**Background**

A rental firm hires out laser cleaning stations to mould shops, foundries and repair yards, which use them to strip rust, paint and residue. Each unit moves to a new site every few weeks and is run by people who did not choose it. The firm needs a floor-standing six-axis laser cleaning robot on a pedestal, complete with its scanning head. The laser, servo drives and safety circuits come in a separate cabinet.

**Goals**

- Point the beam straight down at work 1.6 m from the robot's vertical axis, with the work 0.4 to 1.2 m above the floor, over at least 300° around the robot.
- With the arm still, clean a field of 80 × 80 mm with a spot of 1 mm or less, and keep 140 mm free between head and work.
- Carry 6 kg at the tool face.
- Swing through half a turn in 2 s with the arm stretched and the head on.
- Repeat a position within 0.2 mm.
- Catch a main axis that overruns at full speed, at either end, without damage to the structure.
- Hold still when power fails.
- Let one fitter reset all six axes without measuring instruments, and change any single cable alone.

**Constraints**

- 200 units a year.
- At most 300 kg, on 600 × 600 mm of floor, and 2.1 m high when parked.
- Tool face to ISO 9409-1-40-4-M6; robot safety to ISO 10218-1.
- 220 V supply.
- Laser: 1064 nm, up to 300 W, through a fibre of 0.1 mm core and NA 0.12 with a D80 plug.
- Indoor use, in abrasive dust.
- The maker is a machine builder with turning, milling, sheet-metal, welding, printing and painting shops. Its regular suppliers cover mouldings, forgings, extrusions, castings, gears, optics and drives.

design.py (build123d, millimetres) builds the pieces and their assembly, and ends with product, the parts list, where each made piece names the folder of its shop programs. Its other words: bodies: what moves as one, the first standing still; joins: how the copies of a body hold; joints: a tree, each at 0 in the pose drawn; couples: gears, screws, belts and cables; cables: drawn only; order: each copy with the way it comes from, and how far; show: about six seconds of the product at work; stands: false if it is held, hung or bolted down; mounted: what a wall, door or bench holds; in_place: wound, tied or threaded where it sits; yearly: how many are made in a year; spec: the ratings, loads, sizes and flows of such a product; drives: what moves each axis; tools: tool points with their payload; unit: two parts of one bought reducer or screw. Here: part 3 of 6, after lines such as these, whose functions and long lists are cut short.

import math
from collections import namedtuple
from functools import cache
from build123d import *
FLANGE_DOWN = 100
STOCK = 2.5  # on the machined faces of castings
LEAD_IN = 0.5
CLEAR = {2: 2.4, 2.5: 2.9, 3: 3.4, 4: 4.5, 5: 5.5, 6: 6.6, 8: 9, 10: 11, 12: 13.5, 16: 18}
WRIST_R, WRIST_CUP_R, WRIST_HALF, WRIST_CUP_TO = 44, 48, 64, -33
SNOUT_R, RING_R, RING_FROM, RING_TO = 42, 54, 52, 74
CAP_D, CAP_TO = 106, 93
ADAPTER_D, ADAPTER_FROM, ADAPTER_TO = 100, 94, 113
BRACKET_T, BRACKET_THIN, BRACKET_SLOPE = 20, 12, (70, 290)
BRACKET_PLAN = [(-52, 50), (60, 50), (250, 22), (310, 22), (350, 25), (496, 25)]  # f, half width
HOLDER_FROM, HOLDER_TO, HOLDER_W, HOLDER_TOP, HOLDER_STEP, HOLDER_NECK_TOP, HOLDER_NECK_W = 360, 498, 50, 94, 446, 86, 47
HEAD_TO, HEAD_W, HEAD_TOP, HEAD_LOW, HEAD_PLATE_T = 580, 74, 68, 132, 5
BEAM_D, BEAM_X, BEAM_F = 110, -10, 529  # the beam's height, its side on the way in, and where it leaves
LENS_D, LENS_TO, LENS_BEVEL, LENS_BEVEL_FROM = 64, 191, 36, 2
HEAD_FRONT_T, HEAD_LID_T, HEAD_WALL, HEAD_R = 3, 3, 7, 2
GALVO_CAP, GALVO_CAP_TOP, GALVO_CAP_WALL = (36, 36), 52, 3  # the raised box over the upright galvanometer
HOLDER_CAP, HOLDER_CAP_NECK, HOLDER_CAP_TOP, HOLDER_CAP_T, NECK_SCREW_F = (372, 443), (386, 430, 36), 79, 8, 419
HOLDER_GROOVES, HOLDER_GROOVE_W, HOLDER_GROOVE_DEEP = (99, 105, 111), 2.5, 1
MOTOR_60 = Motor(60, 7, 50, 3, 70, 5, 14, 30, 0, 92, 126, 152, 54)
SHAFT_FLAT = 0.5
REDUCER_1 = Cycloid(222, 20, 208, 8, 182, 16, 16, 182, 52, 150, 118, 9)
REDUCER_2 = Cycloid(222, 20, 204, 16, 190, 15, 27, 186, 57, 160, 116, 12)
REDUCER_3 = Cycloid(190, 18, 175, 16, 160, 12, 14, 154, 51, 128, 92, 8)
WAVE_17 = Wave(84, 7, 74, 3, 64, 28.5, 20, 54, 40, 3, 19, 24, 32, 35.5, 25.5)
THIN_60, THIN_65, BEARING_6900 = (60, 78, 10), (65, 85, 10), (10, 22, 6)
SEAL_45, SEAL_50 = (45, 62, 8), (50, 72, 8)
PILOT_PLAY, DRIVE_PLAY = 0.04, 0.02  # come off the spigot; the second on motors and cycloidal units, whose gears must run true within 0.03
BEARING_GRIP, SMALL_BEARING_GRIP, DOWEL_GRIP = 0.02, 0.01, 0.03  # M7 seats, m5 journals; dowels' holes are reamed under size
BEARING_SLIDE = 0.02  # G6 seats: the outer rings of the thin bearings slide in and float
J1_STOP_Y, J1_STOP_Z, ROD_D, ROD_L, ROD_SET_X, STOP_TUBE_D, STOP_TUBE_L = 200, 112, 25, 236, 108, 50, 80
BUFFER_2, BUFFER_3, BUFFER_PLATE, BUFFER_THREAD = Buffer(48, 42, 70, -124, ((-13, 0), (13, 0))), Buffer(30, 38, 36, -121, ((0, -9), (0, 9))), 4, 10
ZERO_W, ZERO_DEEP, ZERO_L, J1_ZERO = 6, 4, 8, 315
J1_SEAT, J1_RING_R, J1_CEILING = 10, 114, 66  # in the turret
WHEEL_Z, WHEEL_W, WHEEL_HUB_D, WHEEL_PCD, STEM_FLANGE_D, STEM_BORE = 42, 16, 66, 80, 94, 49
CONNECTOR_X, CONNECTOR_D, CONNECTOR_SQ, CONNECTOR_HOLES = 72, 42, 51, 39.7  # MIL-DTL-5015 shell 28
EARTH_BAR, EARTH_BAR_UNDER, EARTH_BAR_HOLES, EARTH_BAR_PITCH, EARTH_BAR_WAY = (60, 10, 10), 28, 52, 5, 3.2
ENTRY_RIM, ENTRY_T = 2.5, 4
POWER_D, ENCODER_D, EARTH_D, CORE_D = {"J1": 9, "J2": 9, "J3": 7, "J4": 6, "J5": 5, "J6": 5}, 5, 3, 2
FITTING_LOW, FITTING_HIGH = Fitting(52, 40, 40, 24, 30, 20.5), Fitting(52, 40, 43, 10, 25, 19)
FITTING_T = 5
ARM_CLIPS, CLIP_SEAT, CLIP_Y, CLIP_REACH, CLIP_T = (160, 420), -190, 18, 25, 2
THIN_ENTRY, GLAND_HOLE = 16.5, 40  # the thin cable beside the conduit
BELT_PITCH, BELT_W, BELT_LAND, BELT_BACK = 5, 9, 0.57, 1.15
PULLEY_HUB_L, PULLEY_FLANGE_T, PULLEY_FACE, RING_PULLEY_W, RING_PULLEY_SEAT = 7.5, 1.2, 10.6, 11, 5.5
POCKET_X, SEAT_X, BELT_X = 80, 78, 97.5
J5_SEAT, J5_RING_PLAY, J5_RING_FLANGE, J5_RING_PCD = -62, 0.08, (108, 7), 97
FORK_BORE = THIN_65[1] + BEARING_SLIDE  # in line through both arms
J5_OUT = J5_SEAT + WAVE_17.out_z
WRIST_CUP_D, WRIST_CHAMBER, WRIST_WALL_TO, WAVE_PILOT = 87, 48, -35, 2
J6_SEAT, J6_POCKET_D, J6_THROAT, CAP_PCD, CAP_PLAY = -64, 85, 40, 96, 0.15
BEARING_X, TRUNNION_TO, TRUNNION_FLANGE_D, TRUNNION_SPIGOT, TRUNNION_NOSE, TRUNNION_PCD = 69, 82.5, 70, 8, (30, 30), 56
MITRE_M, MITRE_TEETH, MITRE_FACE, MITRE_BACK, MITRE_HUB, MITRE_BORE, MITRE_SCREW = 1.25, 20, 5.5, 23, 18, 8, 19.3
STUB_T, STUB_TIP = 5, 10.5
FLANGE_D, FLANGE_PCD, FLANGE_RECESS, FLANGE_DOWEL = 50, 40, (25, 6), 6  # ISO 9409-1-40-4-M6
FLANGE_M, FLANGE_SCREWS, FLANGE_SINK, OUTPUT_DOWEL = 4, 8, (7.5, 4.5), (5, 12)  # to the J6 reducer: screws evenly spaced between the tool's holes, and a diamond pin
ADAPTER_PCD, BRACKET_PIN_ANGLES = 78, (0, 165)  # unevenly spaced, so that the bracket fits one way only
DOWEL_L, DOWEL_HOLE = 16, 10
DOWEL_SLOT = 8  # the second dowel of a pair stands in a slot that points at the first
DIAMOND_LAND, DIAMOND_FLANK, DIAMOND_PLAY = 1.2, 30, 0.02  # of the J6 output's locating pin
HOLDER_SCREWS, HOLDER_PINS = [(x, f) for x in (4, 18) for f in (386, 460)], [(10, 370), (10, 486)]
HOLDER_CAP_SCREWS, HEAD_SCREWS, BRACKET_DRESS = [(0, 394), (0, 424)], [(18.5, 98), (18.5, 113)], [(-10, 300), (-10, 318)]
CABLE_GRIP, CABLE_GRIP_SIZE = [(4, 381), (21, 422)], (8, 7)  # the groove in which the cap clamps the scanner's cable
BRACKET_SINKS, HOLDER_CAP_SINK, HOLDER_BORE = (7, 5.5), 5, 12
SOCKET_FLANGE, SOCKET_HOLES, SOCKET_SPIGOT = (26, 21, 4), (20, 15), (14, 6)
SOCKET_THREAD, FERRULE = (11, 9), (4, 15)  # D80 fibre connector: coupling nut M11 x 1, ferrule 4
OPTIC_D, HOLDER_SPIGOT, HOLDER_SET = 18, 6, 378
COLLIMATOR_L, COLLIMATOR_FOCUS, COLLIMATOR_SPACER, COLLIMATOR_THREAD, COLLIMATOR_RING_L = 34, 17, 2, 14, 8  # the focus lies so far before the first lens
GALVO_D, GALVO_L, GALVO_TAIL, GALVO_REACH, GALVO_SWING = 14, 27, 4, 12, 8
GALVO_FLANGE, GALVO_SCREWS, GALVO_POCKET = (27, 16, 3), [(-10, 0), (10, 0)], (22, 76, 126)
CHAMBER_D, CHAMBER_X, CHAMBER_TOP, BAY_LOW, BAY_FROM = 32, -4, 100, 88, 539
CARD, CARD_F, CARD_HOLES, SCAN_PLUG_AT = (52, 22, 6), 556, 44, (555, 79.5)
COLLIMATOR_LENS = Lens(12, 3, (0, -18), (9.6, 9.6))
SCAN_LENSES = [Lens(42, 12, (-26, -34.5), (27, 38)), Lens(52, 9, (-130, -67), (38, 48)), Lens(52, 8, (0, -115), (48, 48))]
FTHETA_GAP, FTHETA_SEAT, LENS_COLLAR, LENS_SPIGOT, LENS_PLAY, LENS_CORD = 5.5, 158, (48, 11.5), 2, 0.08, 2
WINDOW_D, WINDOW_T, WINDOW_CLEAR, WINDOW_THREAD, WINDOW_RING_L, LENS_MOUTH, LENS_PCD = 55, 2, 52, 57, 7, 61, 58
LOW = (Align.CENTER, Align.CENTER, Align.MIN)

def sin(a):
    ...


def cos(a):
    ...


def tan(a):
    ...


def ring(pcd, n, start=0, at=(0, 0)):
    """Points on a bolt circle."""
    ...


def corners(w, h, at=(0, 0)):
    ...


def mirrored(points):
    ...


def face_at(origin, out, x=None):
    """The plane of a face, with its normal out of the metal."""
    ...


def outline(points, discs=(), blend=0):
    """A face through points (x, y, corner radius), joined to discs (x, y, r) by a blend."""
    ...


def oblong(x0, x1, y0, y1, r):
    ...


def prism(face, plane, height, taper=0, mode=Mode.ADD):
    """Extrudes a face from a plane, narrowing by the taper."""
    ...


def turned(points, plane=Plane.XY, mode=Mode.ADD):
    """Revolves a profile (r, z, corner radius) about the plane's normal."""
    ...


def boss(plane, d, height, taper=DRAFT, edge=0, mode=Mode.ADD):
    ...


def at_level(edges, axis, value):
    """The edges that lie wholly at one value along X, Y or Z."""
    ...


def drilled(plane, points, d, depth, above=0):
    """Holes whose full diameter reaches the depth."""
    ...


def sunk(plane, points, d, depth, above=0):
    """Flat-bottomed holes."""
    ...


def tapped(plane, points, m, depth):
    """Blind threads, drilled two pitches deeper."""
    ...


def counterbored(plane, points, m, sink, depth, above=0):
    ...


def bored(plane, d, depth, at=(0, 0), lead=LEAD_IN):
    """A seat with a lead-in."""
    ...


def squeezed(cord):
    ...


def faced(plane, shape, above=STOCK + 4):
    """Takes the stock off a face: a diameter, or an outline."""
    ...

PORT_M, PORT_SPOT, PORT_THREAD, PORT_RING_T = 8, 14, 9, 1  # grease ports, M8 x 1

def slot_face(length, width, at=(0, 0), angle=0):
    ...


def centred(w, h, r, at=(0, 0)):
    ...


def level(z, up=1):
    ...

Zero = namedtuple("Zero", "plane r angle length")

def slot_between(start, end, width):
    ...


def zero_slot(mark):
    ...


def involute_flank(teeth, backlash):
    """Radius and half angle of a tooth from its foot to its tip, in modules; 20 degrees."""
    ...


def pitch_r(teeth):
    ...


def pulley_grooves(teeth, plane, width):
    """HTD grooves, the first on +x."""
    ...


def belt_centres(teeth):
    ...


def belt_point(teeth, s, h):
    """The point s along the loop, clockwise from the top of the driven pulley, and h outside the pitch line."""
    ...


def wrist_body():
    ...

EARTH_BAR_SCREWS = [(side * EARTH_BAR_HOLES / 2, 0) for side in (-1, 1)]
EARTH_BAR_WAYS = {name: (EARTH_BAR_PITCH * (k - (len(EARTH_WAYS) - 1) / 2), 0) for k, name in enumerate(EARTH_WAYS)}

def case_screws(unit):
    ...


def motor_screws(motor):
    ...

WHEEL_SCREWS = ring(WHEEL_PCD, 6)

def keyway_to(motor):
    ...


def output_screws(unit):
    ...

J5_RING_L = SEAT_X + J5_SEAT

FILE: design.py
def j5_ring_profile():
    r, bore, (flange, t) = (FORK_BORE - J5_RING_PLAY) / 2, WAVE_17.body / 2, J5_RING_FLANGE
    return [(bore, -t), (flange / 2, -t), (flange / 2, 0), (r, 0), (r, J5_RING_L - 1), (r - 1, J5_RING_L), (bore + LEAD_IN, J5_RING_L), (bore, J5_RING_L - LEAD_IN)]


@cache
def make_j5_ring():
    with BuildPart() as holder:
        turned(j5_ring_profile())
        sunk(level(0), ring(J5_RING_PCD, 6), CLEAR[4], J5_RING_FLANGE[1])
        tapped(level(J5_RING_L), ring(WAVE_17.pcd, 12), 3, 10)
    return holder.part


# ---------------------------------------------------------------- wrist
WRIST_NEAR, WRIST_FAR, WRIST_END = face_at((-WRIST_HALF, 0, 0), (-1, 0, 0)), face_at((WRIST_HALF, 0, 0), (1, 0, 0)), level(-RING_TO, -1)
CUP_FLOOR = WRIST_NEAR.offset(-WRIST_HALF - J5_OUT + WAVE_PILOT)
J6_FACE = level(J6_SEAT, -1)
TRUNNION_SCREWS, CAP_SCREWS = ring(TRUNNION_PCD, 6, 30), ring(CAP_PCD, 6)
WRIST_ZERO = Zero(WRIST_FAR, WRIST_R, 180, 12)


@cache
def wrist_room():
    """The tee of cored passages, with stock on every bore."""
    chamber, cup, far = WRIST_CHAMBER / 2 - STOCK, WRIST_CUP_D / 2 - STOCK, WRIST_HALF + 10
    floor, shoulder = J5_OUT - WAVE_PILOT - STOCK, J6_SEAT + WAVE_17.depth - STOCK
    with BuildPart(mode=Mode.PRIVATE) as room:
        turned([(0, -far), (cup, -far), (cup, floor, 2), (0, floor)], face_at((0, 0, 0), (1, 0, 0), (0, 0, 1)))
        turned([(0, WRIST_WALL_TO + STOCK), (chamber, WRIST_WALL_TO + STOCK, 2), (chamber, far), (0, far)], face_at((0, 0, 0), (1, 0, 0), (0, 0, 1)))
        turned([(0, 0), (J6_THROAT / 2, 0), (J6_THROAT / 2, shoulder), (WAVE_17.body / 2 - STOCK, shoulder, 2), (WAVE_17.body / 2 - STOCK, -RING_TO - 10), (0, -RING_TO - 10)])
    return room.part


@cache
def wrist_casting():
    with BuildPart() as wrist:
        add(wrist_body())
        add(wrist_room(), mode=Mode.SUBTRACT)
    return wrist.part


@cache
def make_wrist():
    with BuildPart() as wrist:
        add(wrist_casting())
        faced(WRIST_NEAR, 2 * WRIST_CUP_R + 4)
        bored(WRIST_NEAR, WRIST_CUP_D, WRIST_HALF + J5_OUT - WAVE_PILOT)
        bored(CUP_FLOOR, WAVE_17.out_d, WAVE_PILOT)
        sunk(CUP_FLOOR, ring(WAVE_17.out_pcd, 12), CLEAR[3], 12)
        faced(WRIST_FAR, 2 * WRIST_R + 4)
        bored(WRIST_FAR, WRIST_CHAMBER, WRIST_HALF - WRIST_WALL_TO)
        tapped(WRIST_FAR, TRUNNION_SCREWS, 3, 9)
        zero_slot(WRIST_ZERO)
        faced(WRIST_END, 2 * RING_R + 4)
        bored(WRIST_END, J6_POCKET_D, RING_TO + J6_SEAT)
        bored(J6_FACE, WAVE_17.body, WAVE_17.depth + 0.5)
        tapped(J6_FACE, ring(WAVE_17.pcd, 12), 3, 7)
        tapped(WRIST_END, CAP_SCREWS, 3, 9)
    return wrist.part


def trunnion_profile():
    """Along the J5 axis, from the wrist centre."""
    (nose, start), seat, w = TRUNNION_NOSE, (BEARING_6900[1] - SMALL_BEARING_GRIP) / 2, BEARING_6900[2]
    spigot, journal, root, shoulder = (WRIST_CHAMBER - PILOT_PLAY) / 2, (THIN_65[0] + BEARING_GRIP) / 2, WRIST_HALF - TRUNNION_SPIGOT, BEARING_X + THIN_65[2]
    return [(seat + LEAD_IN, start), (nose / 2, start), (nose / 2, root), (spigot - 1, root), (spigot, root + 1), (spigot, WRIST_HALF), (journal - 1, WRIST_HALF), (journal, WRIST_HALF + 1), (journal, shoulder),
            (TRUNNION_FLANGE_D / 2, shoulder), (TRUNNION_FLANGE_D / 2, TRUNNION_TO), (seat + LEAD_IN, TRUNNION_TO), (seat, TRUNNION_TO - LEAD_IN), (seat, TRUNNION_TO - w), (seat - 1.5, TRUNNION_TO - w),
            (seat - 1.5, start + w), (seat, start + w), (seat, start + LEAD_IN)]


@cache
def make_trunnion():
    with BuildPart() as trunnion:
        turned(trunnion_profile())
        sunk(level(TRUNNION_TO), TRUNNION_SCREWS, CLEAR[3], TRUNNION_TO - WRIST_HALF)
    return trunnion.part


PULLEY_L = PULLEY_HUB_L + 2 * PULLEY_FLANGE_T + PULLEY_FACE
PULLEY_MID = PULLEY_HUB_L + PULLEY_FLANGE_T + PULLEY_FACE / 2
PULLEY_X = BELT_X - PULLEY_MID
CROSS_SHAFT_TO, CROSS_COLLAR = 103, 13

CROSS_FLATS = [(MITRE_BORE, STUB_TIP, MITRE_BACK - 1), (BEARING_6900[0], PULLEY_X + 1, CROSS_SHAFT_TO)]


def cross_shaft_profile():
    gear, journal = MITRE_BORE / 2 - 0.01, BEARING_6900[0] / 2 - 0.01
    return [(0, STUB_TIP), (gear - LEAD_IN, STUB_TIP), (gear, STUB_TIP + LEAD_IN), (gear, MITRE_BACK), (CROSS_COLLAR / 2, MITRE_BACK), (CROSS_COLLAR / 2, TRUNNION_NOSE[1]), (journal, TRUNNION_NOSE[1]),
            (journal, CROSS_SHAFT_TO - LEAD_IN), (journal - LEAD_IN, CROSS_SHAFT_TO), (0, CROSS_SHAFT_TO)]


def flat(d, start, end):
    """The flat for a set screw, on +x."""
    prism(oblong(d / 2 - SHAFT_FLAT, d / 2 + 1, -d / 2, d / 2, 0), level(start), end - start, mode=Mode.SUBTRACT)


@cache
def make_cross_shaft():
    with BuildPart() as shaft:
        turned(cross_shaft_profile())
        for d, start, end in CROSS_FLATS:
            flat(d, start, end)
    return shaft.part


STUB_SEAT = -J6_SEAT - WAVE_17.in_z


def gear_stub_profile():
    """Along the J6 axis, from the wrist centre."""
    gear, pilot, face = MITRE_BORE / 2 - 0.01, (WAVE_17.bore - PILOT_PLAY) / 2, STUB_SEAT - STUB_T
    return [(0, STUB_TIP), (gear - LEAD_IN, STUB_TIP), (gear, STUB_TIP + LEAD_IN), (gear, MITRE_BACK), (CROSS_COLLAR / 2, MITRE_BACK), (CROSS_COLLAR / 2, face), (WAVE_17.in_d / 2, face), (WAVE_17.in_d / 2, STUB_SEAT),
            (pilot, STUB_SEAT), (pilot, STUB_SEAT + 5 - LEAD_IN), (pilot - LEAD_IN, STUB_SEAT + 5), (0, STUB_SEAT + 5)]


@cache
def make_gear_stub():
    with BuildPart() as stub:
        turned(gear_stub_profile())
        flat(*CROSS_FLATS[0])
        sunk(level(STUB_SEAT), ring(WAVE_17.in_pcd, 6, 30), CLEAR[3], STUB_T)
    return stub.part


CAP_L, CAP_SINK = CAP_TO - RING_TO, 10
CAP_ZERO = Zero(level(CAP_L), CAP_D / 2, 270, ZERO_L)


def cap_profile():
    r, pilot, seal = CAP_D / 2, (J6_POCKET_D - CAP_PLAY) / 2, SEAL_50[1] / 2
    return [(pilot - 2, -2), (pilot - LEAD_IN, -2), (pilot, LEAD_IN - 2), (pilot, 0), (r, 0), (r, CAP_L - 1), (r - 1, CAP_L), (seal + LEAD_IN, CAP_L), (seal, CAP_L - LEAD_IN), (seal, CAP_L - SEAL_50[2]),
            (WAVE_17.body / 2 + 1, CAP_L - SEAL_50[2]), (WAVE_17.body / 2 + 1, 1), (pilot - 2, 1)]


@cache
def make_j6_cap():
    with BuildPart() as cap:
        turned(cap_profile())
        counterbored(level(CAP_L), CAP_SCREWS, 3, CAP_SINK, CAP_L)
        zero_slot(CAP_ZERO)
    return cap.part


FLANGE_L = FLANGE_DOWN + J6_SEAT - WAVE_17.out_z
OUTPUT_PIN_ANGLE = 225
FLANGE_SCREW_HOLES, OUTPUT_PIN = ring(WAVE_17.out_pcd, FLANGE_SCREWS, 180 / FLANGE_SCREWS), ring(WAVE_17.out_pcd, 1, OUTPUT_PIN_ANGLE)
FLANGE_THREADS, FLANGE_PIN = ring(FLANGE_PCD, 4), ring(FLANGE_PCD, 1, 45)


def tool_flange_profile():
    r, pilot, (recess, deep) = (FLANGE_D - PILOT_PLAY) / 2, (WAVE_17.shaft + 5 - PILOT_PLAY) / 2, FLANGE_RECESS
    return [(0, -1.8), (pilot - LEAD_IN, -1.8), (pilot, LEAD_IN - 1.8), (pilot, 0), (r, 0), (r, FLANGE_L - 1), (r - 0.6, FLANGE_L), (recess / 2 + LEAD_IN, FLANGE_L), (recess / 2, FLANGE_L - LEAD_IN),
            (recess / 2, FLANGE_L - deep), (0, FLANGE_L - deep)]


@cache
def make_tool_flange():  # ISO 9409-1-40-4-M6
    with BuildPart() as flange:
        turned(tool_flange_profile())
        sunk(level(FLANGE_L), FLANGE_SCREW_HOLES, CLEAR[FLANGE_M], FLANGE_L)
        sunk(level(FLANGE_L), FLANGE_SCREW_HOLES, *FLANGE_SINK)
        sunk(level(FLANGE_L), OUTPUT_PIN, OUTPUT_DOWEL[0] - DOWEL_GRIP, FLANGE_L)
        sunk(level(FLANGE_L), FLANGE_THREADS, 6, FLANGE_L)
        sunk(level(FLANGE_L), FLANGE_PIN, FLANGE_DOWEL, FLANGE_L)
    return flange.part


# ---------------------------------------------------------------- bracket and head; each of these pieces lies with x across, y = f and z = d
ADAPTER_L, ADAPTER_SINK = ADAPTER_TO - FLANGE_DOWN, 6.5
BRACKET_SCREWS, BRACKET_PINS = ring(ADAPTER_PCD, 4, 45), [ring(ADAPTER_PCD, 1, a)[0] for a in BRACKET_PIN_ANGLES]
ADAPTER_ZERO = Zero(level(ADAPTER_L), ADAPTER_D / 2, CAP_ZERO.angle, ZERO_L)
BRACKET_LOW = ADAPTER_TO + BRACKET_T
HOLDER_LOW = BRACKET_LOW - BRACKET_THIN


def adapter_profile():
    r, seat, top = ADAPTER_D / 2, FLANGE_D / 2, ADAPTER_FROM - FLANGE_DOWN
    return [(seat + LEAD_IN, top), (r - 1, top), (r, top + 1), (r, ADAPTER_L - LEAD_IN), (r - LEAD_IN, ADAPTER_L), (10, ADAPTER_L), (10, 0), (seat, 0), (seat, top + LEAD_IN)]


@cache
def make_adapter():
    with BuildPart() as adapter:
        turned(adapter_profile())
        counterbored(level(ADAPTER_L), FLANGE_THREADS, 6, ADAPTER_SINK, ADAPTER_L)
        sunk(level(ADAPTER_L), FLANGE_PIN, FLANGE_DOWEL - DOWEL_GRIP, ADAPTER_L)
        sunk(level(ADAPTER_L), BRACKET_SCREWS, 6, ADAPTER_TO - ADAPTER_FROM)
        sunk(level(ADAPTER_L), BRACKET_PINS, FLANGE_DOWEL - DOWEL_GRIP, ADAPTER_TO - ADAPTER_FROM)
        zero_slot(ADAPTER_ZERO)
    return adapter.part


def bracket_outline():
    half = [(w, f, r) for (f, w), r in zip(BRACKET_PLAN, (6, 60, 200, 200, 200, 0))]
    return outline([*half, *((-w, f, r) for w, f, r in half[::-1])])


def dowel_slot(pins, d=FLANGE_DOWEL, length=DOWEL_SLOT):
    """It holds the second dowel across the line between the two, and leaves it free along that line."""
    (x0, y0), (x1, y1) = pins
    return slot_face(length, d, (x1, y1), math.degrees(math.atan2(y1 - y0, x1 - x0)))


@cache
def make_bracket():
    with BuildPart() as bracket:
        prism(bracket_outline(), level(ADAPTER_TO), BRACKET_T)
        slope = [(BRACKET_SLOPE[0], ADAPTER_TO), (BRACKET_SLOPE[1], HOLDER_LOW), (HOLDER_TO, HOLDER_LOW), (HOLDER_TO, ADAPTER_TO)]
        prism(outline(slope), Plane.YZ.offset(-60), 120, mode=Mode.SUBTRACT)
        counterbored(level(BRACKET_LOW), BRACKET_SCREWS, 6, BRACKET_SINKS[0], BRACKET_T)
        counterbored(level(BRACKET_LOW), HOLDER_SCREWS, 5, BRACKET_SINKS[1], BRACKET_THIN)
        for pins, thick in ((BRACKET_PINS, BRACKET_T), (HOLDER_PINS, BRACKET_THIN)):
            sunk(level(BRACKET_LOW), pins[:1], FLANGE_DOWEL, thick)
            prism(dowel_slot(pins), level(BRACKET_LOW), -thick, mode=Mode.SUBTRACT)
        tapped(level(HOLDER_LOW, -1), mirrored(BRACKET_DRESS), 5, 7)  # for the fibre's clamp
    return bracket.part


def ahead(f, way=1):
    """A plane across the beam; its x is x and its y is d when it looks back."""
    return face_at((0, f, 0), (0, way, 0))


def across(points, way):
    return [(x, -way * d) for x, d in points]


HOLDER_SET_FACE = face_at((HOLDER_W / 2, 0, BEAM_D), (1, 0, 0))
HOLDER_SET_DEPTH = HOLDER_W / 2 - BEAM_X - OPTIC_D / 2
SET_CLEAR = 14  # depth of the plain hole ahead of a set screw's thread
SOCKET_SCREWS = corners(*SOCKET_HOLES, (BEAM_X, BEAM_D))


def holder_outline(to=HOLDER_TO):
    side = [(HOLDER_W / 2, HOLDER_FROM, 0), (HOLDER_W / 2, HOLDER_STEP, 0), (HOLDER_NECK_W / 2, HOLDER_STEP + 3, 10), (HOLDER_NECK_W / 2, to, 0)]
    return outline([*side, *((-x, f, r) for x, f, r in side[::-1])])


@cache
def make_holder():
    half = HOLDER_W / 2
    with BuildPart() as holder:
        prism(holder_outline(), level(HOLDER_NECK_TOP), HOLDER_LOW - HOLDER_NECK_TOP)
        prism(oblong(-half, half, HOLDER_FROM, HOLDER_STEP, 0), level(HOLDER_NECK_TOP), HOLDER_TOP - HOLDER_NECK_TOP, mode=Mode.SUBTRACT)
        for d in HOLDER_GROOVES:  # cooling grooves
            for x in (-half, half):
                prism(centred(2 * HOLDER_GROOVE_DEEP, HOLDER_GROOVE_W, 0, (x, d)), ahead(HOLDER_FROM, -1), HOLDER_FROM - HOLDER_TO, mode=Mode.SUBTRACT)
        boss(face_at((BEAM_X, HOLDER_TO, BEAM_D), (0, 1, 0)), OPTIC_D - PILOT_PLAY, HOLDER_SPIGOT, 0)  # centres the scan housing on the beam
        sunk(ahead(HOLDER_FROM, -1), [(BEAM_X, BEAM_D)], HOLDER_BORE, HOLDER_TO + HOLDER_SPIGOT - HOLDER_FROM)
        bored(ahead(HOLDER_FROM, -1), OPTIC_D, COLLIMATOR_L, (BEAM_X, BEAM_D))
        tapped(ahead(HOLDER_FROM, -1), SOCKET_SCREWS, 3, 8)
        tapped(level(HOLDER_LOW), HOLDER_SCREWS, 5, 11)
        drilled(level(HOLDER_LOW), HOLDER_PINS, FLANGE_DOWEL - DOWEL_GRIP, DOWEL_HOLE)
        tapped(level(HOLDER_TOP, -1), mirrored(HOLDER_CAP_SCREWS), 4, 8)
        tapped(ahead(HOLDER_TO), across(HEAD_SCREWS, 1), 4, 11)
        sunk(HOLDER_SET_FACE, [(HOLDER_SET, 0)], CLEAR[4], SET_CLEAR)
        sunk(HOLDER_SET_FACE, [(HOLDER_SET, 0)], 4, HOLDER_SET_DEPTH + 2)
    return holder.part


HOLDER_CAP_LOW = HOLDER_CAP_TOP + HOLDER_CAP_T
NECK_SCREW_FACE = face_at((-HOLDER_CAP_NECK[2] / 2, NECK_SCREW_F, (HOLDER_CAP_LOW + HOLDER_TOP) / 2), (-1, 0, 0))


def holder_cap_outlines():
    return oblong(-HOLDER_W / 2, HOLDER_W / 2, *HOLDER_CAP, 2), oblong(-HOLDER_CAP_NECK[2] / 2, HOLDER_CAP_NECK[2] / 2, *HOLDER_CAP_NECK[:2], 2)


@cache
def make_holder_cap():
    plate, neck = holder_cap_outlines()
    with BuildPart() as cap:
        prism(plate, level(HOLDER_CAP_TOP), HOLDER_CAP_T)
        prism(neck, level(HOLDER_CAP_LOW), HOLDER_TOP - HOLDER_CAP_LOW)
        counterbored(level(HOLDER_CAP_TOP, -1), mirrored(HOLDER_CAP_SCREWS), 4, HOLDER_CAP_SINK, HOLDER_TOP - HOLDER_CAP_TOP)
        prism(slot_between(*CABLE_GRIP, CABLE_GRIP_SIZE[0]), level(HOLDER_TOP), -CABLE_GRIP_SIZE[1], mode=Mode.SUBTRACT)
        tapped(NECK_SCREW_FACE, [(0, 0)], 3, 7)
    return cap.part


def lens_lands(lens):
    """Where the two lands lie, from the middle of the first face."""
    return [z + (r - math.copysign(math.sqrt(r ** 2 - clear ** 2 / 4), r) if r else 0) for z, r, clear in zip((0, lens.t), lens.radii, lens.clear)]


def lens_edge(lens):
    first, second = lens_lands(lens)
    return second - first


SOCKET_END = -SOCKET_FLANGE[2] - SOCKET_THREAD[1]
COLLIMATOR_SEAT = SOCKET_END + FERRULE[1] + COLLIMATOR_FOCUS
COLLIMATOR_STACK = COLLIMATOR_SEAT + 2 * lens_edge(COLLIMATOR_LENS) + COLLIMATOR_SPACER


def collimator_profile():
    """It takes the socket's spigot too, so that fibre and lenses sit in one turned piece."""
    r, seat, thread, socket, depth = (OPTIC_D - PILOT_PLAY) / 2, COLLIMATOR_LENS.d / 2 + 0.03, COLLIMATOR_THREAD / 2, SOCKET_SPIGOT[0] / 2, SOCKET_SPIGOT[1] + 1
    return [(socket + LEAD_IN, 0), (r - LEAD_IN, 0), (r, LEAD_IN), (r, COLLIMATOR_L - LEAD_IN), (r - LEAD_IN, COLLIMATOR_L), (thread, COLLIMATOR_L), (thread, COLLIMATOR_STACK + 2),
            (thread + 0.1, COLLIMATOR_STACK + 2), (thread + 0.1, COLLIMATOR_STACK), (seat, COLLIMATOR_STACK), (seat, COLLIMATOR_SEAT), (5, COLLIMATOR_SEAT), (5, depth), (socket, depth), (socket, LEAD_IN)]


@cache
def make_collimator_barrel():  # thread M14 x 0.5
    with BuildPart() as barrel:
        turned(collimator_profile())
    return barrel.part


def plain_ring(bore, od, length):
    return [(bore / 2, 0), (od / 2, 0), (od / 2, length), (bore / 2, length)]


def collimator_spacer_profile():
    return plain_ring(10, COLLIMATOR_LENS.d, COLLIMATOR_SPACER)


@cache
def make_collimator_spacer():
    with BuildPart() as spacer:
        turned(collimator_spacer_profile())
    return spacer.part


def retaining_profile(bore, nose, thread, length):
    return [(bore / 2, 0), (nose / 2, 0), (nose / 2, 2), (thread / 2, 2), (thread / 2, length), (bore / 2, length)]


RING_SLOT = (1.5, 1.2)  # for the spanner: width, depth


def retaining_ring(bore, nose, thread, length):
    with BuildPart() as lock:
        turned(retaining_profile(bore, nose, thread, length))
        prism(centred(thread + 2, RING_SLOT[0], 0), level(length), -RING_SLOT[1], mode=Mode.SUBTRACT)
    return lock.part


COLLIMATOR_RING, WINDOW_RING = (10, COLLIMATOR_LENS.d - 0.2, COLLIMATOR_THREAD, COLLIMATOR_RING_L), (WINDOW_CLEAR, WINDOW_THREAD - 1.2, WINDOW_THREAD, WINDOW_RING_L)


@cache
def make_collimator_ring():
    return retaining_ring(*COLLIMATOR_RING)


@cache
def make_window_ring():  # thread M57 x 1
    return retaining_ring(*WINDOW_RING)


HEAD_FRONT, BAY_TOP = HEAD_TO - HEAD_FRONT_T, HEAD_TOP + HEAD_LID_T
HEAD_MID = (HOLDER_TO + HEAD_FRONT) / 2
HEAD_CORNERS = corners(HEAD_W - 8, HEAD_FRONT - HOLDER_TO - 8, (0, HEAD_MID))
FRONT_SCREWS = corners(HEAD_W - 8, 30, (0, (BAY_TOP + HEAD_LOW) / 2))
CARD_SCREWS = [(side * CARD_HOLES / 2, CARD_F) for side in (-1, 1)]
# the faces on which the galvanometers' flanges lie; each is turned in its slots with the lid or the front plate off
X_GALVO_SEAT = face_at((BEAM_X, BEAM_F, BEAM_D - GALVO_REACH - GALVO_L), (0, 0, -1))
Y_GALVO_SEAT = face_at((0, BEAM_F + GALVO_REACH + GALVO_L, BEAM_D), (0, 1, 0), (0, 0, 1))
SCAN_PLUG_FACE = face_at((HEAD_W / 2, *SCAN_PLUG_AT), (1, 0, 0))
HEAD_SCREW_SEAT = 10


def driver_bay():
    return oblong(HEAD_WALL - HEAD_W / 2, HEAD_W / 2 - HEAD_WALL, BAY_FROM, HEAD_FRONT - HEAD_WALL + 1, 6)


def galvo_pocket():
    """In the front face; its upper end opens into the bay, for the leads."""
    w, top, low = GALVO_POCKET
    return oblong(-w / 2, w / 2, -low, -top, 6)


@cache
def make_scan_housing():
    top, low, rear, front = level(BAY_TOP, -1), level(HEAD_LOW), ahead(HOLDER_TO, -1), ahead(HEAD_FRONT)
    with BuildPart() as housing:
        prism(oblong(-HEAD_W / 2, HEAD_W / 2, HOLDER_TO, HEAD_FRONT, 0), level(BAY_TOP), HEAD_LOW - BAY_TOP)
        prism(driver_bay(), level(BAY_TOP), BAY_LOW - BAY_TOP, mode=Mode.SUBTRACT)
        sunk(low, [(CHAMBER_X, BEAM_F)], CHAMBER_D, HEAD_LOW - CHAMBER_TOP)
        bored(low, LENS_COLLAR[0], LENS_COLLAR[1] + 0.5, (0, BEAM_F))
        prism(galvo_pocket(), front, Y_GALVO_SEAT.origin.Y - HEAD_FRONT, mode=Mode.SUBTRACT)
        for seat in (X_GALVO_SEAT, Y_GALVO_SEAT):
            bored(seat, GALVO_D, GALVO_L + 3)
            tapped(seat, GALVO_SCREWS, 2.5, 7)
        sunk(rear, [(BEAM_X, BEAM_D)], 10, BEAM_F - HOLDER_TO - 8)
        bored(rear, OPTIC_D, HOLDER_SPIGOT + 1, (BEAM_X, BEAM_D))
        counterbored(front, across(HEAD_SCREWS, 1), 4, HEAD_FRONT - HOLDER_TO - HEAD_SCREW_SEAT, HEAD_FRONT - HOLDER_TO)
        tapped(top, mirrored(HEAD_CORNERS), 3, 7)
        tapped(low, HEAD_CORNERS, 3, 7)
        tapped(front, across(FRONT_SCREWS, 1), 3, 7)
        tapped(level(BAY_LOW, -1), mirrored(CARD_SCREWS), 2, 4)
        sunk(SCAN_PLUG_FACE, [(0, 0)], 12, HEAD_WALL + 1)
    return housing.part


def galvo_cap(wall=0):
    return centred(GALVO_CAP[0] - 2 * wall, GALVO_CAP[1] - 2 * wall, 5 if wall else HEAD_R, (BEAM_X, BEAM_F))


def head_outline(to=HEAD_FRONT):
    return oblong(-HEAD_W / 2, HEAD_W / 2, HOLDER_TO, to, 0)


LID_SINK = 1.7


@cache
def make_head_lid():
    with BuildPart() as lid:
        prism(head_outline(), level(HEAD_TOP), HEAD_LID_T)
        prism(galvo_cap(), level(GALVO_CAP_TOP), HEAD_TOP - GALVO_CAP_TOP)
        prism(galvo_cap(GALVO_CAP_WALL), level(BAY_TOP), GALVO_CAP_TOP + GALVO_CAP_WALL - BAY_TOP, mode=Mode.SUBTRACT)
        counterbored(level(HEAD_TOP, -1), mirrored(HEAD_CORNERS), 3, LID_SINK, HEAD_LID_T)
    return lid.part


def front_plate_outline():
    return oblong(-HEAD_W / 2, HEAD_W / 2, -HEAD_LOW, -HEAD_TOP, HEAD_R)


@cache
def make_head_front():
    with BuildPart() as plate:
        prism(front_plate_outline(), Plane.XY, HEAD_FRONT_T)
        counterbored(level(HEAD_FRONT_T), across(FRONT_SCREWS, 1), 3, LID_SINK, HEAD_FRONT_T)
    return plate.part


LENS_FROM = HEAD_LOW + HEAD_PLATE_T
FTHETA_D, FTHETA_CLEAR = SCAN_LENSES[-1].d, SCAN_LENSES[-1].clear[1]
LENS_TOPS = [FTHETA_SEAT + FTHETA_GAP - sum(lens_edge(lens) + FTHETA_GAP for lens in SCAN_LENSES[k:]) for k in range(3)]
COLLAR_FLOOR = LENS_TOPS[0] - squeezed(LENS_CORD)  # an O-ring springs the whole stack of lenses
LENS_SCREWS = ring(LENS_PCD, 4, 45, (0, BEAM_F))
PLATE_SINK, PLATE_APERTURE = 3.2, 30


@cache
def make_lens_plate():
    with BuildPart() as plate:
        prism(head_outline(HEAD_TO), level(HEAD_LOW), HEAD_PLATE_T)
        with Locations((0, BEAM_F, LENS_FROM)):
            Cylinder(FTHETA_D / 2, LENS_SPIGOT, align=LOW)
        boss(face_at((0, BEAM_F, HEAD_LOW), (0, 0, -1)), LENS_COLLAR[0] - PILOT_PLAY, LENS_COLLAR[1], 0)  # holds the first lens, and centres the plate in the housing
        sunk(level(LENS_FROM + LENS_SPIGOT), [(0, BEAM_F)], PLATE_APERTURE, 20)
        bored(level(LENS_FROM + LENS_SPIGOT), SCAN_LENSES[0].d + LENS_PLAY, LENS_FROM + LENS_SPIGOT - COLLAR_FLOOR, (0, BEAM_F))
        counterbored(level(LENS_FROM), HEAD_CORNERS, 3, PLATE_SINK, HEAD_PLATE_T)
        counterbored(level(HEAD_LOW, -1), mirrored(LENS_SCREWS), 3, PLATE_SINK, HEAD_PLATE_T)
    return plate.part


WINDOW_SEAT = FTHETA_SEAT + 2
WINDOW_AT = WINDOW_SEAT + squeezed(LENS_CORD)  # the ring stops on a step, with the window pressed into an O-ring


def lens_barrel_profile():
    r, seat, window, clear, thread, ring_from = LENS_D / 2, (FTHETA_D + LENS_PLAY) / 2, (WINDOW_D + LENS_PLAY) / 2, FTHETA_CLEAR / 2, WINDOW_THREAD / 2, WINDOW_AT + WINDOW_T
    return [(seat + LEAD_IN, LENS_FROM), (r, LENS_FROM), (r, LENS_TO - LEAD_IN), (r - LEAD_IN, LENS_TO), (LENS_MOUTH / 2, LENS_TO), (LENS_MOUTH / 2, ring_from + 8), (thread, ring_from + 8), (thread, ring_from + 2),
            (thread + 0.1, ring_from + 2), (thread + 0.1, ring_from), (window, ring_from), (window, WINDOW_SEAT), (clear, WINDOW_SEAT), (clear, FTHETA_SEAT), (seat, FTHETA_SEAT), (seat, LENS_FROM + LEAD_IN)]


@cache
def make_lens_barrel():
    with BuildPart() as barrel:
        turned(lens_barrel_profile())
        split(bisect_by=Plane((0, LENS_BEVEL_FROM, LENS_TO), z_dir=(0, sin(LENS_BEVEL), cos(LENS_BEVEL))), keep=Keep.BOTTOM)
        tapped(level(LENS_FROM, -1), ring(LENS_PCD, 4, 45), 3, 8)
    return barrel.part


def lens_spacer_profile(lens):
    """The ring under that lens."""
    return plain_ring(lens.clear[1], lens.d, FTHETA_GAP)


@cache
def make_lens_spacer(lens):
    with BuildPart() as spacer:
        turned(lens_spacer_profile(lens))
    return spacer.part


# ---------------------------------------------------------------- standard parts
CAP_HEADS = {2: (3.8, 1.5), 2.5: (4.5, 2), 3: (5.5, 2.5), 4: (7, 3), 5: (8.5, 4), 6: (10, 5), 8: (13, 6), 10: (16, 8), 12: (18, 10), 16: (24, 14)}  # head, key
BUTTON_HEADS = {3: (5.7, 1.65, 2), 4: (7.6, 2.2, 2.5), 5: (9.5, 2.75, 3), 8: (14, 4.4, 5)}  # head, height, key
SET_KEYS = {3: 1.5, 4: 2, 6: 3, 8: 4, 12: 6}


def hexagon(af, plane, height, mode=Mode.ADD):
    prism(outline(ring(af / cos(30), 6)), plane, height, mode=mode)


def shank(m, length):
    return [(m / 2, 0), (m / 2, 0.1 * m - length), (0.4 * m, -length), (0, -length)]


@cache
def make_cap_screw(m, length):
    head, key = CAP_HEADS[m]
    with BuildPart() as screw:
        turned([*shank(m, length), (0, m), (0.45 * head, m), (head / 2, 0.9 * m), (head / 2, 0)])
        hexagon(key, level(m), -0.55 * m, Mode.SUBTRACT)
    return screw.part


@cache
def make_button_screw(m, length):
    head, high, key = BUTTON_HEADS[m]
    with BuildPart() as screw:
        turned([*shank(m, length), (0, high), (0.34 * head, high, 0.3 * head), (head / 2, 0.15 * high), (head / 2, 0)])
        hexagon(key, level(high), -0.6 * high, Mode.SUBTRACT)
    return screw.part


@cache
def make_set_screw(m, length):
    with BuildPart() as screw:
        turned([*shank(m, length), (0, 0)])
        hexagon(SET_KEYS[m], Plane.XY, -0.5 * m, Mode.SUBTRACT)
    return screw.part


@cache
def make_hex_bolt(m, length, af, high):
    with BuildPart() as bolt:
        turned([*shank(m, length), (0, 0)])
        hexagon(af, Plane.XY, high)
    return bolt.part


@cache
def make_nut(m, af, high):
    with BuildPart() as nut:
        hexagon(af, Plane.XY, high)
        turned([(m / 2, 0), (af / 2, 0), (0.6 * af, 1.4), (0.6 * af, high - 1.4), (af / 2, high), (m / 2, high)], mode=Mode.INTERSECT)
    return nut.part


@cache
def make_washer(bore, od, t):
    with BuildPart() as washer:
        turned(plain_ring(bore, od, t))
    return washer.part


@cache
def make_pin(d, length):
    with BuildPart() as pin:
        Cylinder(d / 2, length, align=LOW)
        chamfer(pin.edges().filter_by(GeomType.CIRCLE), d / 10)
    return pin.part


@cache
def make_diamond_pin(d, length):
    """The upper half is a round shank. The lower half is relieved to two lands, and locates along y only."""
    head, lead, reach = (d - DIAMOND_PLAY) / 2, d / 10, DIAMOND_LAND / 2 + d / 2 * tan(DIAMOND_FLANK)
    half = [(DIAMOND_LAND / 2, -d / 2), (reach, 0), (DIAMOND_LAND / 2, d / 2)]
    with BuildPart() as pin:
        turned([(0, 0), (head - lead, 0), (head, lead), (head, length / 2), (d / 2, length / 2), (d / 2, length - lead), (d / 2 - lead, length), (0, length)])
        prism(centred(2 * d, 2 * d, 0) - outline([*half, (0, d), *((-x, y) for x, y in half[::-1]), (0, -d)]), Plane.XY, length / 2, mode=Mode.SUBTRACT)
    return pin.part


@cache
def make_o_ring(bore, cord):
    with BuildPart() as seal:
        Torus((bore + cord) / 2, cord / 2)
    return seal.part


@cache
def make_bearing_ring(size, outer):
    bore, od, width = size
    third = (od - bore) / 3
    with BuildPart() as race:
        turned(plain_ring(bore + third + 0.1, od, width) if outer else plain_ring(bore, bore + third, width))
        if outer:  # the seals lie a little under the faces
            for z in (0, width - 0.3):
                turned(plain_ring(bore, od - third, 0.3), level(z), Mode.SUBTRACT)
    return race.part


@cache
def make_floating_ring(size, outer):  # the row of balls, which leads the outer ring in the inner ring's groove, is one ring
    bore, od, width = size
    with BuildPart() as race:
        add(make_bearing_ring(size, outer))
        with Locations((0, 0, width / 2)):
            Torus((bore + od) / 4, width / 4 + (0 if outer else BEARING_SLIDE), mode=Mode.ADD if outer else Mode.SUBTRACT)
    return race.part


@cache
def make_lip_seal(size):
    shaft, od, width = size
    r, rim = shaft / 2, od / 2
    with BuildPart() as seal:
        turned([(rim, 0), (rim, width), (rim - 2, width), (rim - 2, 2), (r + 3.5, 2), (r + 3.5, width - 1), (r + 1, width - 1), (r, width - 2.5), (r, width - 3), (r + 1.5, 0)])
    return seal.part


@cache
def make_buffer_tube():
    with BuildPart() as tube:
        turned(plain_ring(ROD_D + 0.5, STOP_TUBE_D, STOP_TUBE_L))
    return tube.part


@cache
def make_buffer(size):  # the block and the steel plate to which it is bonded as one
    with BuildPart() as buffer:
        prism(centred(size.wide, size.deep, 3), Plane.XY, size.long)
        counterbored(level(size.long), size.screws, 6, size.long - BUFFER_PLATE, size.long)
    return buffer.part


@cache
def make_grease_nipple():
    with BuildPart() as nipple:
        turned([*shank(PORT_M, 5.5), (0, 10.5), (1.6, 10.5), (3.25, 7.9), (3.25, 6.8), (2.45, 5.8), (2.45, 4.4), (3, 3), (PORT_M / 2, 3)])
        hexagon(9, Plane.XY.rotated((0, 0, 30)), 3)
        sunk(level(3), [(0, 0)], 2.5, 8.5)
    return nipple.part


@cache
def make_grease_plug():
    with BuildPart() as plug:
        turned([*shank(PORT_M, 8), (0, 3), (6, 3), (6, 0)])
        hexagon(4, level(3), -4, Mode.SUBTRACT)
    return plug.part


@cache
def make_relief_fitting():
    with BuildPart() as fitting:
        turned([*shank(PORT_M, 8), (0, 37), (11, 37, 2), (11, 4), (6, 3), (6, 0)])
        hexagon(22, level(5), 12)
        sunk(level(-8, -1), [(0, 0)], 4, 36)
    return fitting.part


@cache
def make_conduit_fitting(size):
    with BuildPart() as fitting:
        prism(centred(size.square, size.square, 6), Plane.XY, FITTING_T)
        boss(Plane.XY, size.neck, size.length, 2, 2)
        boss(level(0, -1), size.conduit + 1, FITTING_T, 0)  # its two halves clamp the cables here
        sunk(level(size.length), [(0, 0)], size.conduit, size.length)
        sunk(level(0), [(0, 0)], size.bundle, FITTING_T)
        sunk(level(FITTING_T), corners(size.holes, size.holes), CLEAR[5], FITTING_T)
        if size is FITTING_HIGH:
            sunk(level(size.length), [(THIN_ENTRY, 0)], ENCODER_D, size.length)
    return fitting.part


def clip_centre(d):
    return d / 2 + 2.8


@cache
def make_clip(d):  # band and rubber lining as one
    with BuildPart() as clip:
        prism(oblong(-CLIP_REACH, 7.5, -7.5, 7.5, 0), Plane.XY, CLIP_T)
        turned(plain_ring(d, 2 * clip_centre(d) - 0.2, 15), face_at((-CLIP_REACH, -7.5, clip_centre(d)), (0, 1, 0)))
        sunk(level(CLIP_T), [(0, 0)], CLEAR[6], CLIP_T)
    return clip.part


def cable_d(name):
    axis, kind = name.split()
    return {"power": POWER_D.get(axis), "encoder": ENCODER_D, "earth": EARTH_D}[kind]


def make_grommet(entry, sheet):  # frame and slit inserts as one
    hole, rim, t = entry.hole / 2, entry.hole / 2 + ENTRY_RIM, ENTRY_T
    with BuildPart() as grommet:
        turned([(0, -sheet - t), (rim - 1, -sheet - t, 0.3 * t), (rim - 1, -sheet), (hole, -sheet), (hole, 0), (rim, 0), (rim, t, 0.4 * t), (0, t)])
        for name, at in entry.ways.items():
            sunk(level(t), [at], cable_d(name), sheet + 2 * t)
    return grommet.part


LUG_BARREL = (10, 18, 2.2)  # from, to, radius
LUG_T, TOOTHED_WASHER, SPRING_WASHER = 0.8, (5.3, 10, 0.6), (5.1, 9.2, 1.2)  # the washers as pressed flat


@cache
def make_earth_lug():
    start, end, r = LUG_BARREL
    with BuildPart() as lug:
        prism(slot_face(start + 8, 10, (start / 2 - 1, 0)), Plane.XY, LUG_T)
        boss(face_at((start, 0, r), (1, 0, 0)), 2 * r, end - start, 0)
        sunk(level(LUG_T), [(0, 0)], TOOTHED_WASHER[0], LUG_T)
    return lug.part


BAR_WASHER = (4.3, 8, 0.5)


@cache
def make_earth_bar():  # the clamping screws, sunk in its side, are left out
    length, width, height = EARTH_BAR
    with BuildPart() as bar:
        Box(length, width, height, align=LOW)
        sunk(level(height), EARTH_BAR_SCREWS, CLEAR[4], height)
        sunk(level(height), EARTH_BAR_WAYS.values(), EARTH_BAR_WAY, height - 1)
    return bar.part


CONNECTOR_BACK = 20


@cache
def make_round_connector():
    with BuildPart() as connector:
        prism(centred(CONNECTOR_SQ, CONNECTOR_SQ, 5), Plane.XY, 3)
        turned([(0, -CONNECTOR_BACK), (CONNECTOR_D / 2, -CONNECTOR_BACK), (CONNECTOR_D / 2, 22), (CONNECTOR_D / 2 - 2.5, 22), (CONNECTOR_D / 2 - 2.5, 6), (0, 6)])
        prism(oblong(-1.5, 1.5, CONNECTOR_D / 2 - 4, CONNECTOR_D / 2 - 2, 0), level(6), 16)  # keyed
        with Locations(*[(x, y, 6) for x, y in [(0, 0), *ring(9, 6), *ring(18, 12), *ring(27, 18)]]):
            Cylinder(0.8, 9, align=LOW)
        sunk(level(3), corners(CONNECTOR_HOLES, CONNECTOR_HOLES), CLEAR[4], 3)
    return connector.part


CELL_D, CELL_L, CELL_UP = 14.3, 50.3, 8.2


@cache
def make_cell_holder():
    with BuildPart() as holder:
        Box(57, 16.6, CELL_UP + 4, align=LOW)
        sunk(face_at((CELL_L / 2, 0, CELL_UP), (1, 0, 0)), [(0, 0)], CELL_D + 0.1, CELL_L)
        prism(centred(CELL_L, CELL_D - 1, 0), level(CELL_UP), 6, mode=Mode.SUBTRACT)
    return holder.part


@cache
def make_cell():
    with BuildPart() as cell:
        turned([(0, 0), (CELL_D / 2, 0), (CELL_D / 2, CELL_L - 1.2), (2.5, CELL_L - 1.2), (2.5, CELL_L), (0, CELL_L)])
    return cell.part


# ---------------------------------------------------------------- motors, reducers and belts
def motor_outlets(motor):
    """Diameter, top and place along the motor of its power socket and of its encoder socket, both on +y."""
    a = motor.square
    rise = {130: 26, 80: 12, 60: 8, 40: 2.5}[a]
    first = motor.body - 0.25 * a if motor is not MOTOR_60 else 40
    second = (motor.brake + motor.length) / 2 if motor is not MOTOR_60 else 66
    return [(0.22 * a, a / 2 + rise, -first), (0.17 * a, (a if motor is MOTOR_60 else motor.cap) / 2 + rise, -second)]


def rotor_d(motor):
    return round(0.45 * motor.square)

def motor_section(motor):
    """The body behind the flange, fluted for the screws."""
    a = motor.square
    with BuildSketch(mode=Mode.PRIVATE) as section:
        Rectangle(a - 2, a - 2)
        Circle(motor.pcd / 2 + 0.2 * motor.m, mode=Mode.INTERSECT)
        with Locations(*ring(motor.pcd + 0.6 * motor.m, 4, 45)):
            Circle(1.25 * motor.m, mode=Mode.SUBTRACT)
        if a > 100:  # cooling ribs
            with PolarLocations(a / 2 - 1, 4):
                with GridLocations(1, 10, 1, 6):
                    Rectangle(6, 4, mode=Mode.SUBTRACT)
    return section.face()


@cache
def make_motor_case(motor):
    """The flange face is z = 0 and the shaft points along +z."""
    a, corner, pilot = motor.square, motor.pcd / 2 + 0.95 * motor.m, (motor.pilot - DRIVE_PLAY) / 2
    with BuildPart() as case:
        with BuildSketch():
            Rectangle(a, a)
            Circle(corner + 2, mode=Mode.INTERSECT)
        extrude(amount=-motor.flange)
        prism(motor_section(motor), level(-motor.flange), motor.flange - motor.body)
        for start, end, w in ((motor.body, motor.brake, 0.82 * a), (motor.brake, motor.length, motor.cap)):  # brake, encoder
            with BuildSketch(Plane.XY.offset(-start)):
                Rectangle(w, w)
                Rectangle(1.06 * w, 1.06 * w, rotation=45, mode=Mode.INTERSECT)
            extrude(amount=start - end)
        chamfer(at_level(case.edges(), "Z", -motor.length), 0.03 * a)
        turned([(0, 0), (pilot, 0), (pilot, motor.pilot_h - LEAD_IN), (pilot - LEAD_IN, motor.pilot_h), (0, motor.pilot_h)])
        for d, top, z in motor_outlets(motor):
            boss(face_at((0, 0.3 * a, z), (0, 1, 0)), d, top - 0.3 * a, 0)
        sunk(Plane.XY, motor_screws(motor), CLEAR[motor.m], motor.flange)
        sunk(level(-motor.flange), [(0, 0)], rotor_d(motor) + 1, motor.body - 2 * motor.flange)
        sunk(level(motor.pilot_h), [(0, 0)], motor.shaft + 3.1, motor.brake + motor.pilot_h)
    return case.part


def end_thread(motor):
    return 8 if motor.shaft > 20 else 6


@cache
def make_motor_rotor(motor):
    r, journal, core, shoulder = motor.shaft / 2, motor.shaft / 2 + 1.5, rotor_d(motor) / 2, motor.pilot_h + 1
    back, front = motor.flange - motor.body + 0.1, -motor.flange - 0.1
    with BuildPart() as rotor:
        turned([(0, 1 - motor.brake), (journal, 1 - motor.brake), (journal, back), (core, back), (core, front), (journal, front), (journal, shoulder), (r, shoulder), (r, motor.shaft_l - LEAD_IN),
                (r - LEAD_IN, motor.shaft_l), (0, motor.shaft_l)])
        if motor.key:  # DIN 6885 A, h9, supplied in the shaft; its flanks bear in the hub's JS9 keyway
            prism(slot_face(motor.shaft_l - shoulder - 6, motor.key, (0, (motor.shaft_l + shoulder) / 2), 90), Plane.YZ, r + 2.5)
            sunk(level(motor.shaft_l), [(0, 0)], end_thread(motor), 16)
        else:
            flat(motor.shaft, shoulder + 1, motor.shaft_l)
    return rotor.part


O_CORD = 2.5


def o_ring_z(unit):
    return 4.5 - unit.pilot_h


@cache
def make_cycloid_case(unit):
    pilot, bore, groove = (unit.pilot - DRIVE_PLAY) / 2, unit.out_d / 2 + 0.05, o_ring_z(unit)
    with BuildPart() as case:
        turned([(bore, -unit.pilot_h), (pilot - 1, -unit.pilot_h), (pilot, 1 - unit.pilot_h), (pilot, groove - 1.7), (pilot - 2, groove - 1.7), (pilot - 2, groove + 1.7), (pilot, groove + 1.7), (pilot, 0),
                (unit.od / 2, 0), (unit.od / 2, unit.flange, 1.5), (unit.body / 2, unit.flange), (unit.body / 2, unit.out_z - 5, 2), (bore, unit.out_z - 5)])
        sunk(level(unit.flange), case_screws(unit), CLEAR[8], unit.flange)
    return case.part


def input_d(unit):
    return {REDUCER_1: THIN_60[0], REDUCER_2: 36, REDUCER_3: 32}[unit]


@cache
def make_cycloid_output(unit):
    r, bore = (unit.out_d - PILOT_PLAY) / 2, input_d(unit) / 2 + 0.05
    with BuildPart() as output:
        turned([(bore, -unit.rear), (r, -unit.rear), (r, unit.out_z - LEAD_IN), (r - LEAD_IN, unit.out_z), (bore, unit.out_z)])
        sunk(level(unit.out_z), output_screws(unit), 10, 20)
    return output.part


def input_top(unit):
    return unit.out_z - 16


@cache
def make_input_gear(unit, motor, motor_z):
    """Supplied with the reducer, bored and keyed for the motor whose flange lies at motor_z."""
    start, end = motor_z + motor.pilot_h + 1, motor_z + motor.shaft_l + 0.5
    with BuildPart() as gear:
        turned(plain_ring(CLEAR[end_thread(motor)], input_d(unit), input_top(unit) - start), level(start))
        bored(level(start, -1), motor.shaft, end - start)
        prism(oblong(0, keyway_to(motor), -motor.key / 2, motor.key / 2, 0), level(start), end - start, mode=Mode.SUBTRACT)
    return gear.part


@cache
def make_centre_gear():
    """The hollow input of the J1 reducer."""
    r, bore, face, top = THIN_60[0] / 2, STEM_BORE / 2, J1_SEAT - WHEEL_Z, J1_SEAT - J1_CEILING - THIN_60[2]
    with BuildPart() as gear:
        turned([(bore, top), (r - LEAD_IN, top), (r, top + LEAD_IN), (r, face), (STEM_FLANGE_D / 2, face), (STEM_FLANGE_D / 2, -REDUCER_1.rear - 0.5), (r, -REDUCER_1.rear - 0.5), (r, 30), (bore, 30)])
        sunk(level(face, -1), WHEEL_SCREWS, 5, 12)
    return gear.part


@cache
def make_wave_housing(unit):
    r, top = (unit.body - PILOT_PLAY) / 2, unit.out_z - WAVE_PILOT - 1
    with BuildPart() as housing:
        turned([(unit.shaft / 2 + 0.05, -unit.depth), (r - 0.8, -unit.depth), (r, 0.8 - unit.depth), (r, 0), (unit.od / 2, 0), (unit.od / 2, unit.flange), (r, unit.flange), (r, top - 0.8), (r - 0.8, top),
                (unit.out_d / 2 + 0.05, top), (unit.out_d / 2 + 0.05, 2), (unit.shaft / 2 + 0.05, 2)])
        sunk(level(unit.flange), ring(unit.pcd, 12), CLEAR[unit.m], unit.flange)
    return housing.part


def wave_output_profile(unit):
    r, bore = (unit.out_d - PILOT_PLAY) / 2, unit.shaft / 2
    return [(bore + 0.45, 2.1), (r, 2.1), (r, unit.out_z - LEAD_IN), (r - LEAD_IN, unit.out_z), (bore + 2.5, unit.out_z), (bore + 2.5, unit.out_z - 2), (bore + 0.45, unit.out_z - 2)]


@cache
def make_wave_output(unit):
    with BuildPart() as output:
        turned(wave_output_profile(unit))
        sunk(level(unit.out_z), ring(unit.out_pcd, 12), unit.out_m, 2.5 * unit.out_m)
    return output.part


@cache
def make_j6_output():
    with BuildPart() as output:
        turned(wave_output_profile(WAVE_17))
        sunk(level(WAVE_17.out_z), FLANGE_SCREW_HOLES, FLANGE_M, 2.5 * FLANGE_M)
        sunk(level(WAVE_17.out_z), OUTPUT_PIN, OUTPUT_DOWEL[0], OUTPUT_DOWEL[1] / 2 + 1)
    return output.part


@cache
def make_wave_input(unit):
    with BuildPart() as shaft:
        turned([(unit.bore / 2, -unit.in_z), (unit.in_d / 2, -unit.in_z), (unit.in_d / 2, -unit.depth - 0.1), (unit.shaft / 2, -unit.depth - 0.1), (unit.shaft / 2, unit.out_z - 2.5), (unit.bore / 2, unit.out_z - 2.5)])
        sunk(level(-unit.in_z, -1), ring(unit.in_pcd, 6), 3, 5.5)
    return shaft.part


SET_ANGLES = (0, 120)  # a hub's two set screws: the first meets the shaft's flat


def set_screw_holes(m, hub, z):
    for a in SET_ANGLES:
        sunk(face_at((hub / 2 * cos(a), hub / 2 * sin(a), z), (cos(a), sin(a), 0), (0, 0, 1)), [(0, 0)], m, hub / 2)


def pulley_hub(bore):
    return 20 if bore < 12 else 28


@cache
def make_stock_pulley(teeth, bore):
    r = pitch_r(teeth) - BELT_LAND
    with BuildPart() as pulley:
        Cylinder(r, PULLEY_L - PULLEY_HUB_L, align=LOW)
        pulley_grooves(teeth, level(PULLEY_FLANGE_T), PULLEY_FACE)
        with Locations((0, 0, 0), (0, 0, PULLEY_FLANGE_T + PULLEY_FACE)):
            Cylinder(r + 3, PULLEY_FLANGE_T, align=LOW)
        boss(Plane.XY, pulley_hub(bore), -PULLEY_HUB_L, 0)
        sunk(level(PULLEY_L), [(0, 0)], bore, 2 * PULLEY_L)
        set_screw_holes(4, pulley_hub(bore), -PULLEY_HUB_L / 2)
    return pulley.part


BELT_TOOTH = [(1.5, 0), (1.3, 1), (0.8, 1.7), (0.3, 2)]  # half a tooth: along the belt, depth


@cache
def make_belt(teeth):
    tooth = [(-u, h) for u, h in BELT_TOOTH] + BELT_TOOTH[::-1]
    inside = [belt_point(teeth, (k + 0.5) * BELT_PITCH + u, 0.04 - BELT_LAND - h) for k in range(teeth[2]) for u, h in tooth]
    c, (r1, r2) = belt_centres(teeth), (pitch_r(n) + BELT_BACK for n in teeth[:2])
    a = math.asin((r1 - r2) / c)
    top1, top2 = (r1 * math.sin(a), r1 * math.cos(a)), (c + r2 * math.sin(a), r2 * math.cos(a))
    with BuildPart() as belt:
        with BuildLine() as back:
            Line(top1, top2)
            ThreePointArc(top2, (c + r2, 0), (top2[0], -top2[1]))
            Line((top2[0], -top2[1]), (top1[0], -top1[1]))
            ThreePointArc((top1[0], -top1[1]), (-r1, 0), top1)
        prism(Face(back.wire(), [Wire.make_polygon(inside)]), level(-BELT_W / 2), BELT_W)
    return belt.part


@cache
def make_mitre_gear():
    """The apex is the origin and the hub lies along +z; a gap faces +x."""
    m, cone = MITRE_M, MITRE_M * MITRE_TEETH / 2 / sin(45)
    place = lambda k, up, side=0: Vector(k * (cone + up) * sin(45), k * side, k * (cone - up) * cos(45))
    toe, virtual = 1 - MITRE_FACE / cone, MITRE_TEETH / cos(45)
    flank = [(m * r * math.cos(math.pi / virtual - a) - cone, m * r * math.sin(math.pi / virtual - a)) for r, a in involute_flank(virtual, 0.1)]
    flank = [(-1.3 * m, flank[0][1]), *flank, (1.4 * m, flank[-1][1] + 0.3)]
    gap = loft([Face(Wire.make_polygon([place(k, up, w) for up, w in flank] + [place(k, up, -w) for up, w in flank[::-1]])) for k in (toe - 0.05, 1.05)], ruled=True, mode=Mode.PRIVATE)
    heel, tip, nose, dish = (place(k, up) for k, up in ((1, -2.6 * m), (1, m), (toe, m), (toe, -2 * m)))
    with BuildPart() as gear:
        turned([(MITRE_BORE / 2, MITRE_BACK), (MITRE_HUB / 2, MITRE_BACK), (MITRE_HUB / 2, heel.Z), *((p.X, p.Z) for p in (heel, tip, nose, dish)), (MITRE_BORE / 2, dish.Z)])
        add([Rot(0, 0, 360 * k / MITRE_TEETH) * gap for k in range(MITRE_TEETH)], mode=Mode.SUBTRACT)
        set_screw_holes(3, MITRE_HUB, MITRE_SCREW)
    return gear.part


# ---------------------------------------------------------------- optics
@cache
def make_lens(lens):
    """The first land is z = 0, and the light runs along +z."""
    edge, vertex, (first, second) = lens_edge(lens), -lens_lands(lens)[0], lens.clear
    with BuildPart() as glass:
        with BuildSketch(Plane.XZ):
            with BuildLine():
                Polyline((first / 2, 0), (lens.d / 2, 0), (lens.d / 2, edge), (second / 2, edge))
                for middle, rim, curved in zip((vertex, vertex + lens.t), ((first / 2, 0), (second / 2, edge)), lens.radii):
                    TangentArc((0, middle), rim, tangent=(1, 0)) if curved else Line((0, middle), rim)
                Line((0, vertex), (0, vertex + lens.t))
            make_face()
        revolve(axis=Axis.Z)
    return glass.part


@cache
def make_window():
    with BuildPart() as window:
        Cylinder(WINDOW_D / 2, WINDOW_T, align=LOW)
    return window.part


@cache
def make_fibre_socket():
    """Its flange lies on z = 0, and the light runs along +z."""
    (w, h, t), (spigot, length) = SOCKET_FLANGE, SOCKET_SPIGOT
    with BuildPart() as socket:
        prism(centred(w, h, 3), Plane.XY, -t)
        boss(Plane.XY, spigot - PILOT_PLAY, length, 0, LEAD_IN)
        boss(level(-t, -1), *SOCKET_THREAD, 0, LEAD_IN)
        sunk(level(SOCKET_END, -1), [(0, 0)], *FERRULE)
        sunk(level(length), [(0, 0)], 8, length - SOCKET_END - FERRULE[1])
        sunk(Plane.XY, corners(*SOCKET_HOLES), CLEAR[3], t)
    return socket.part
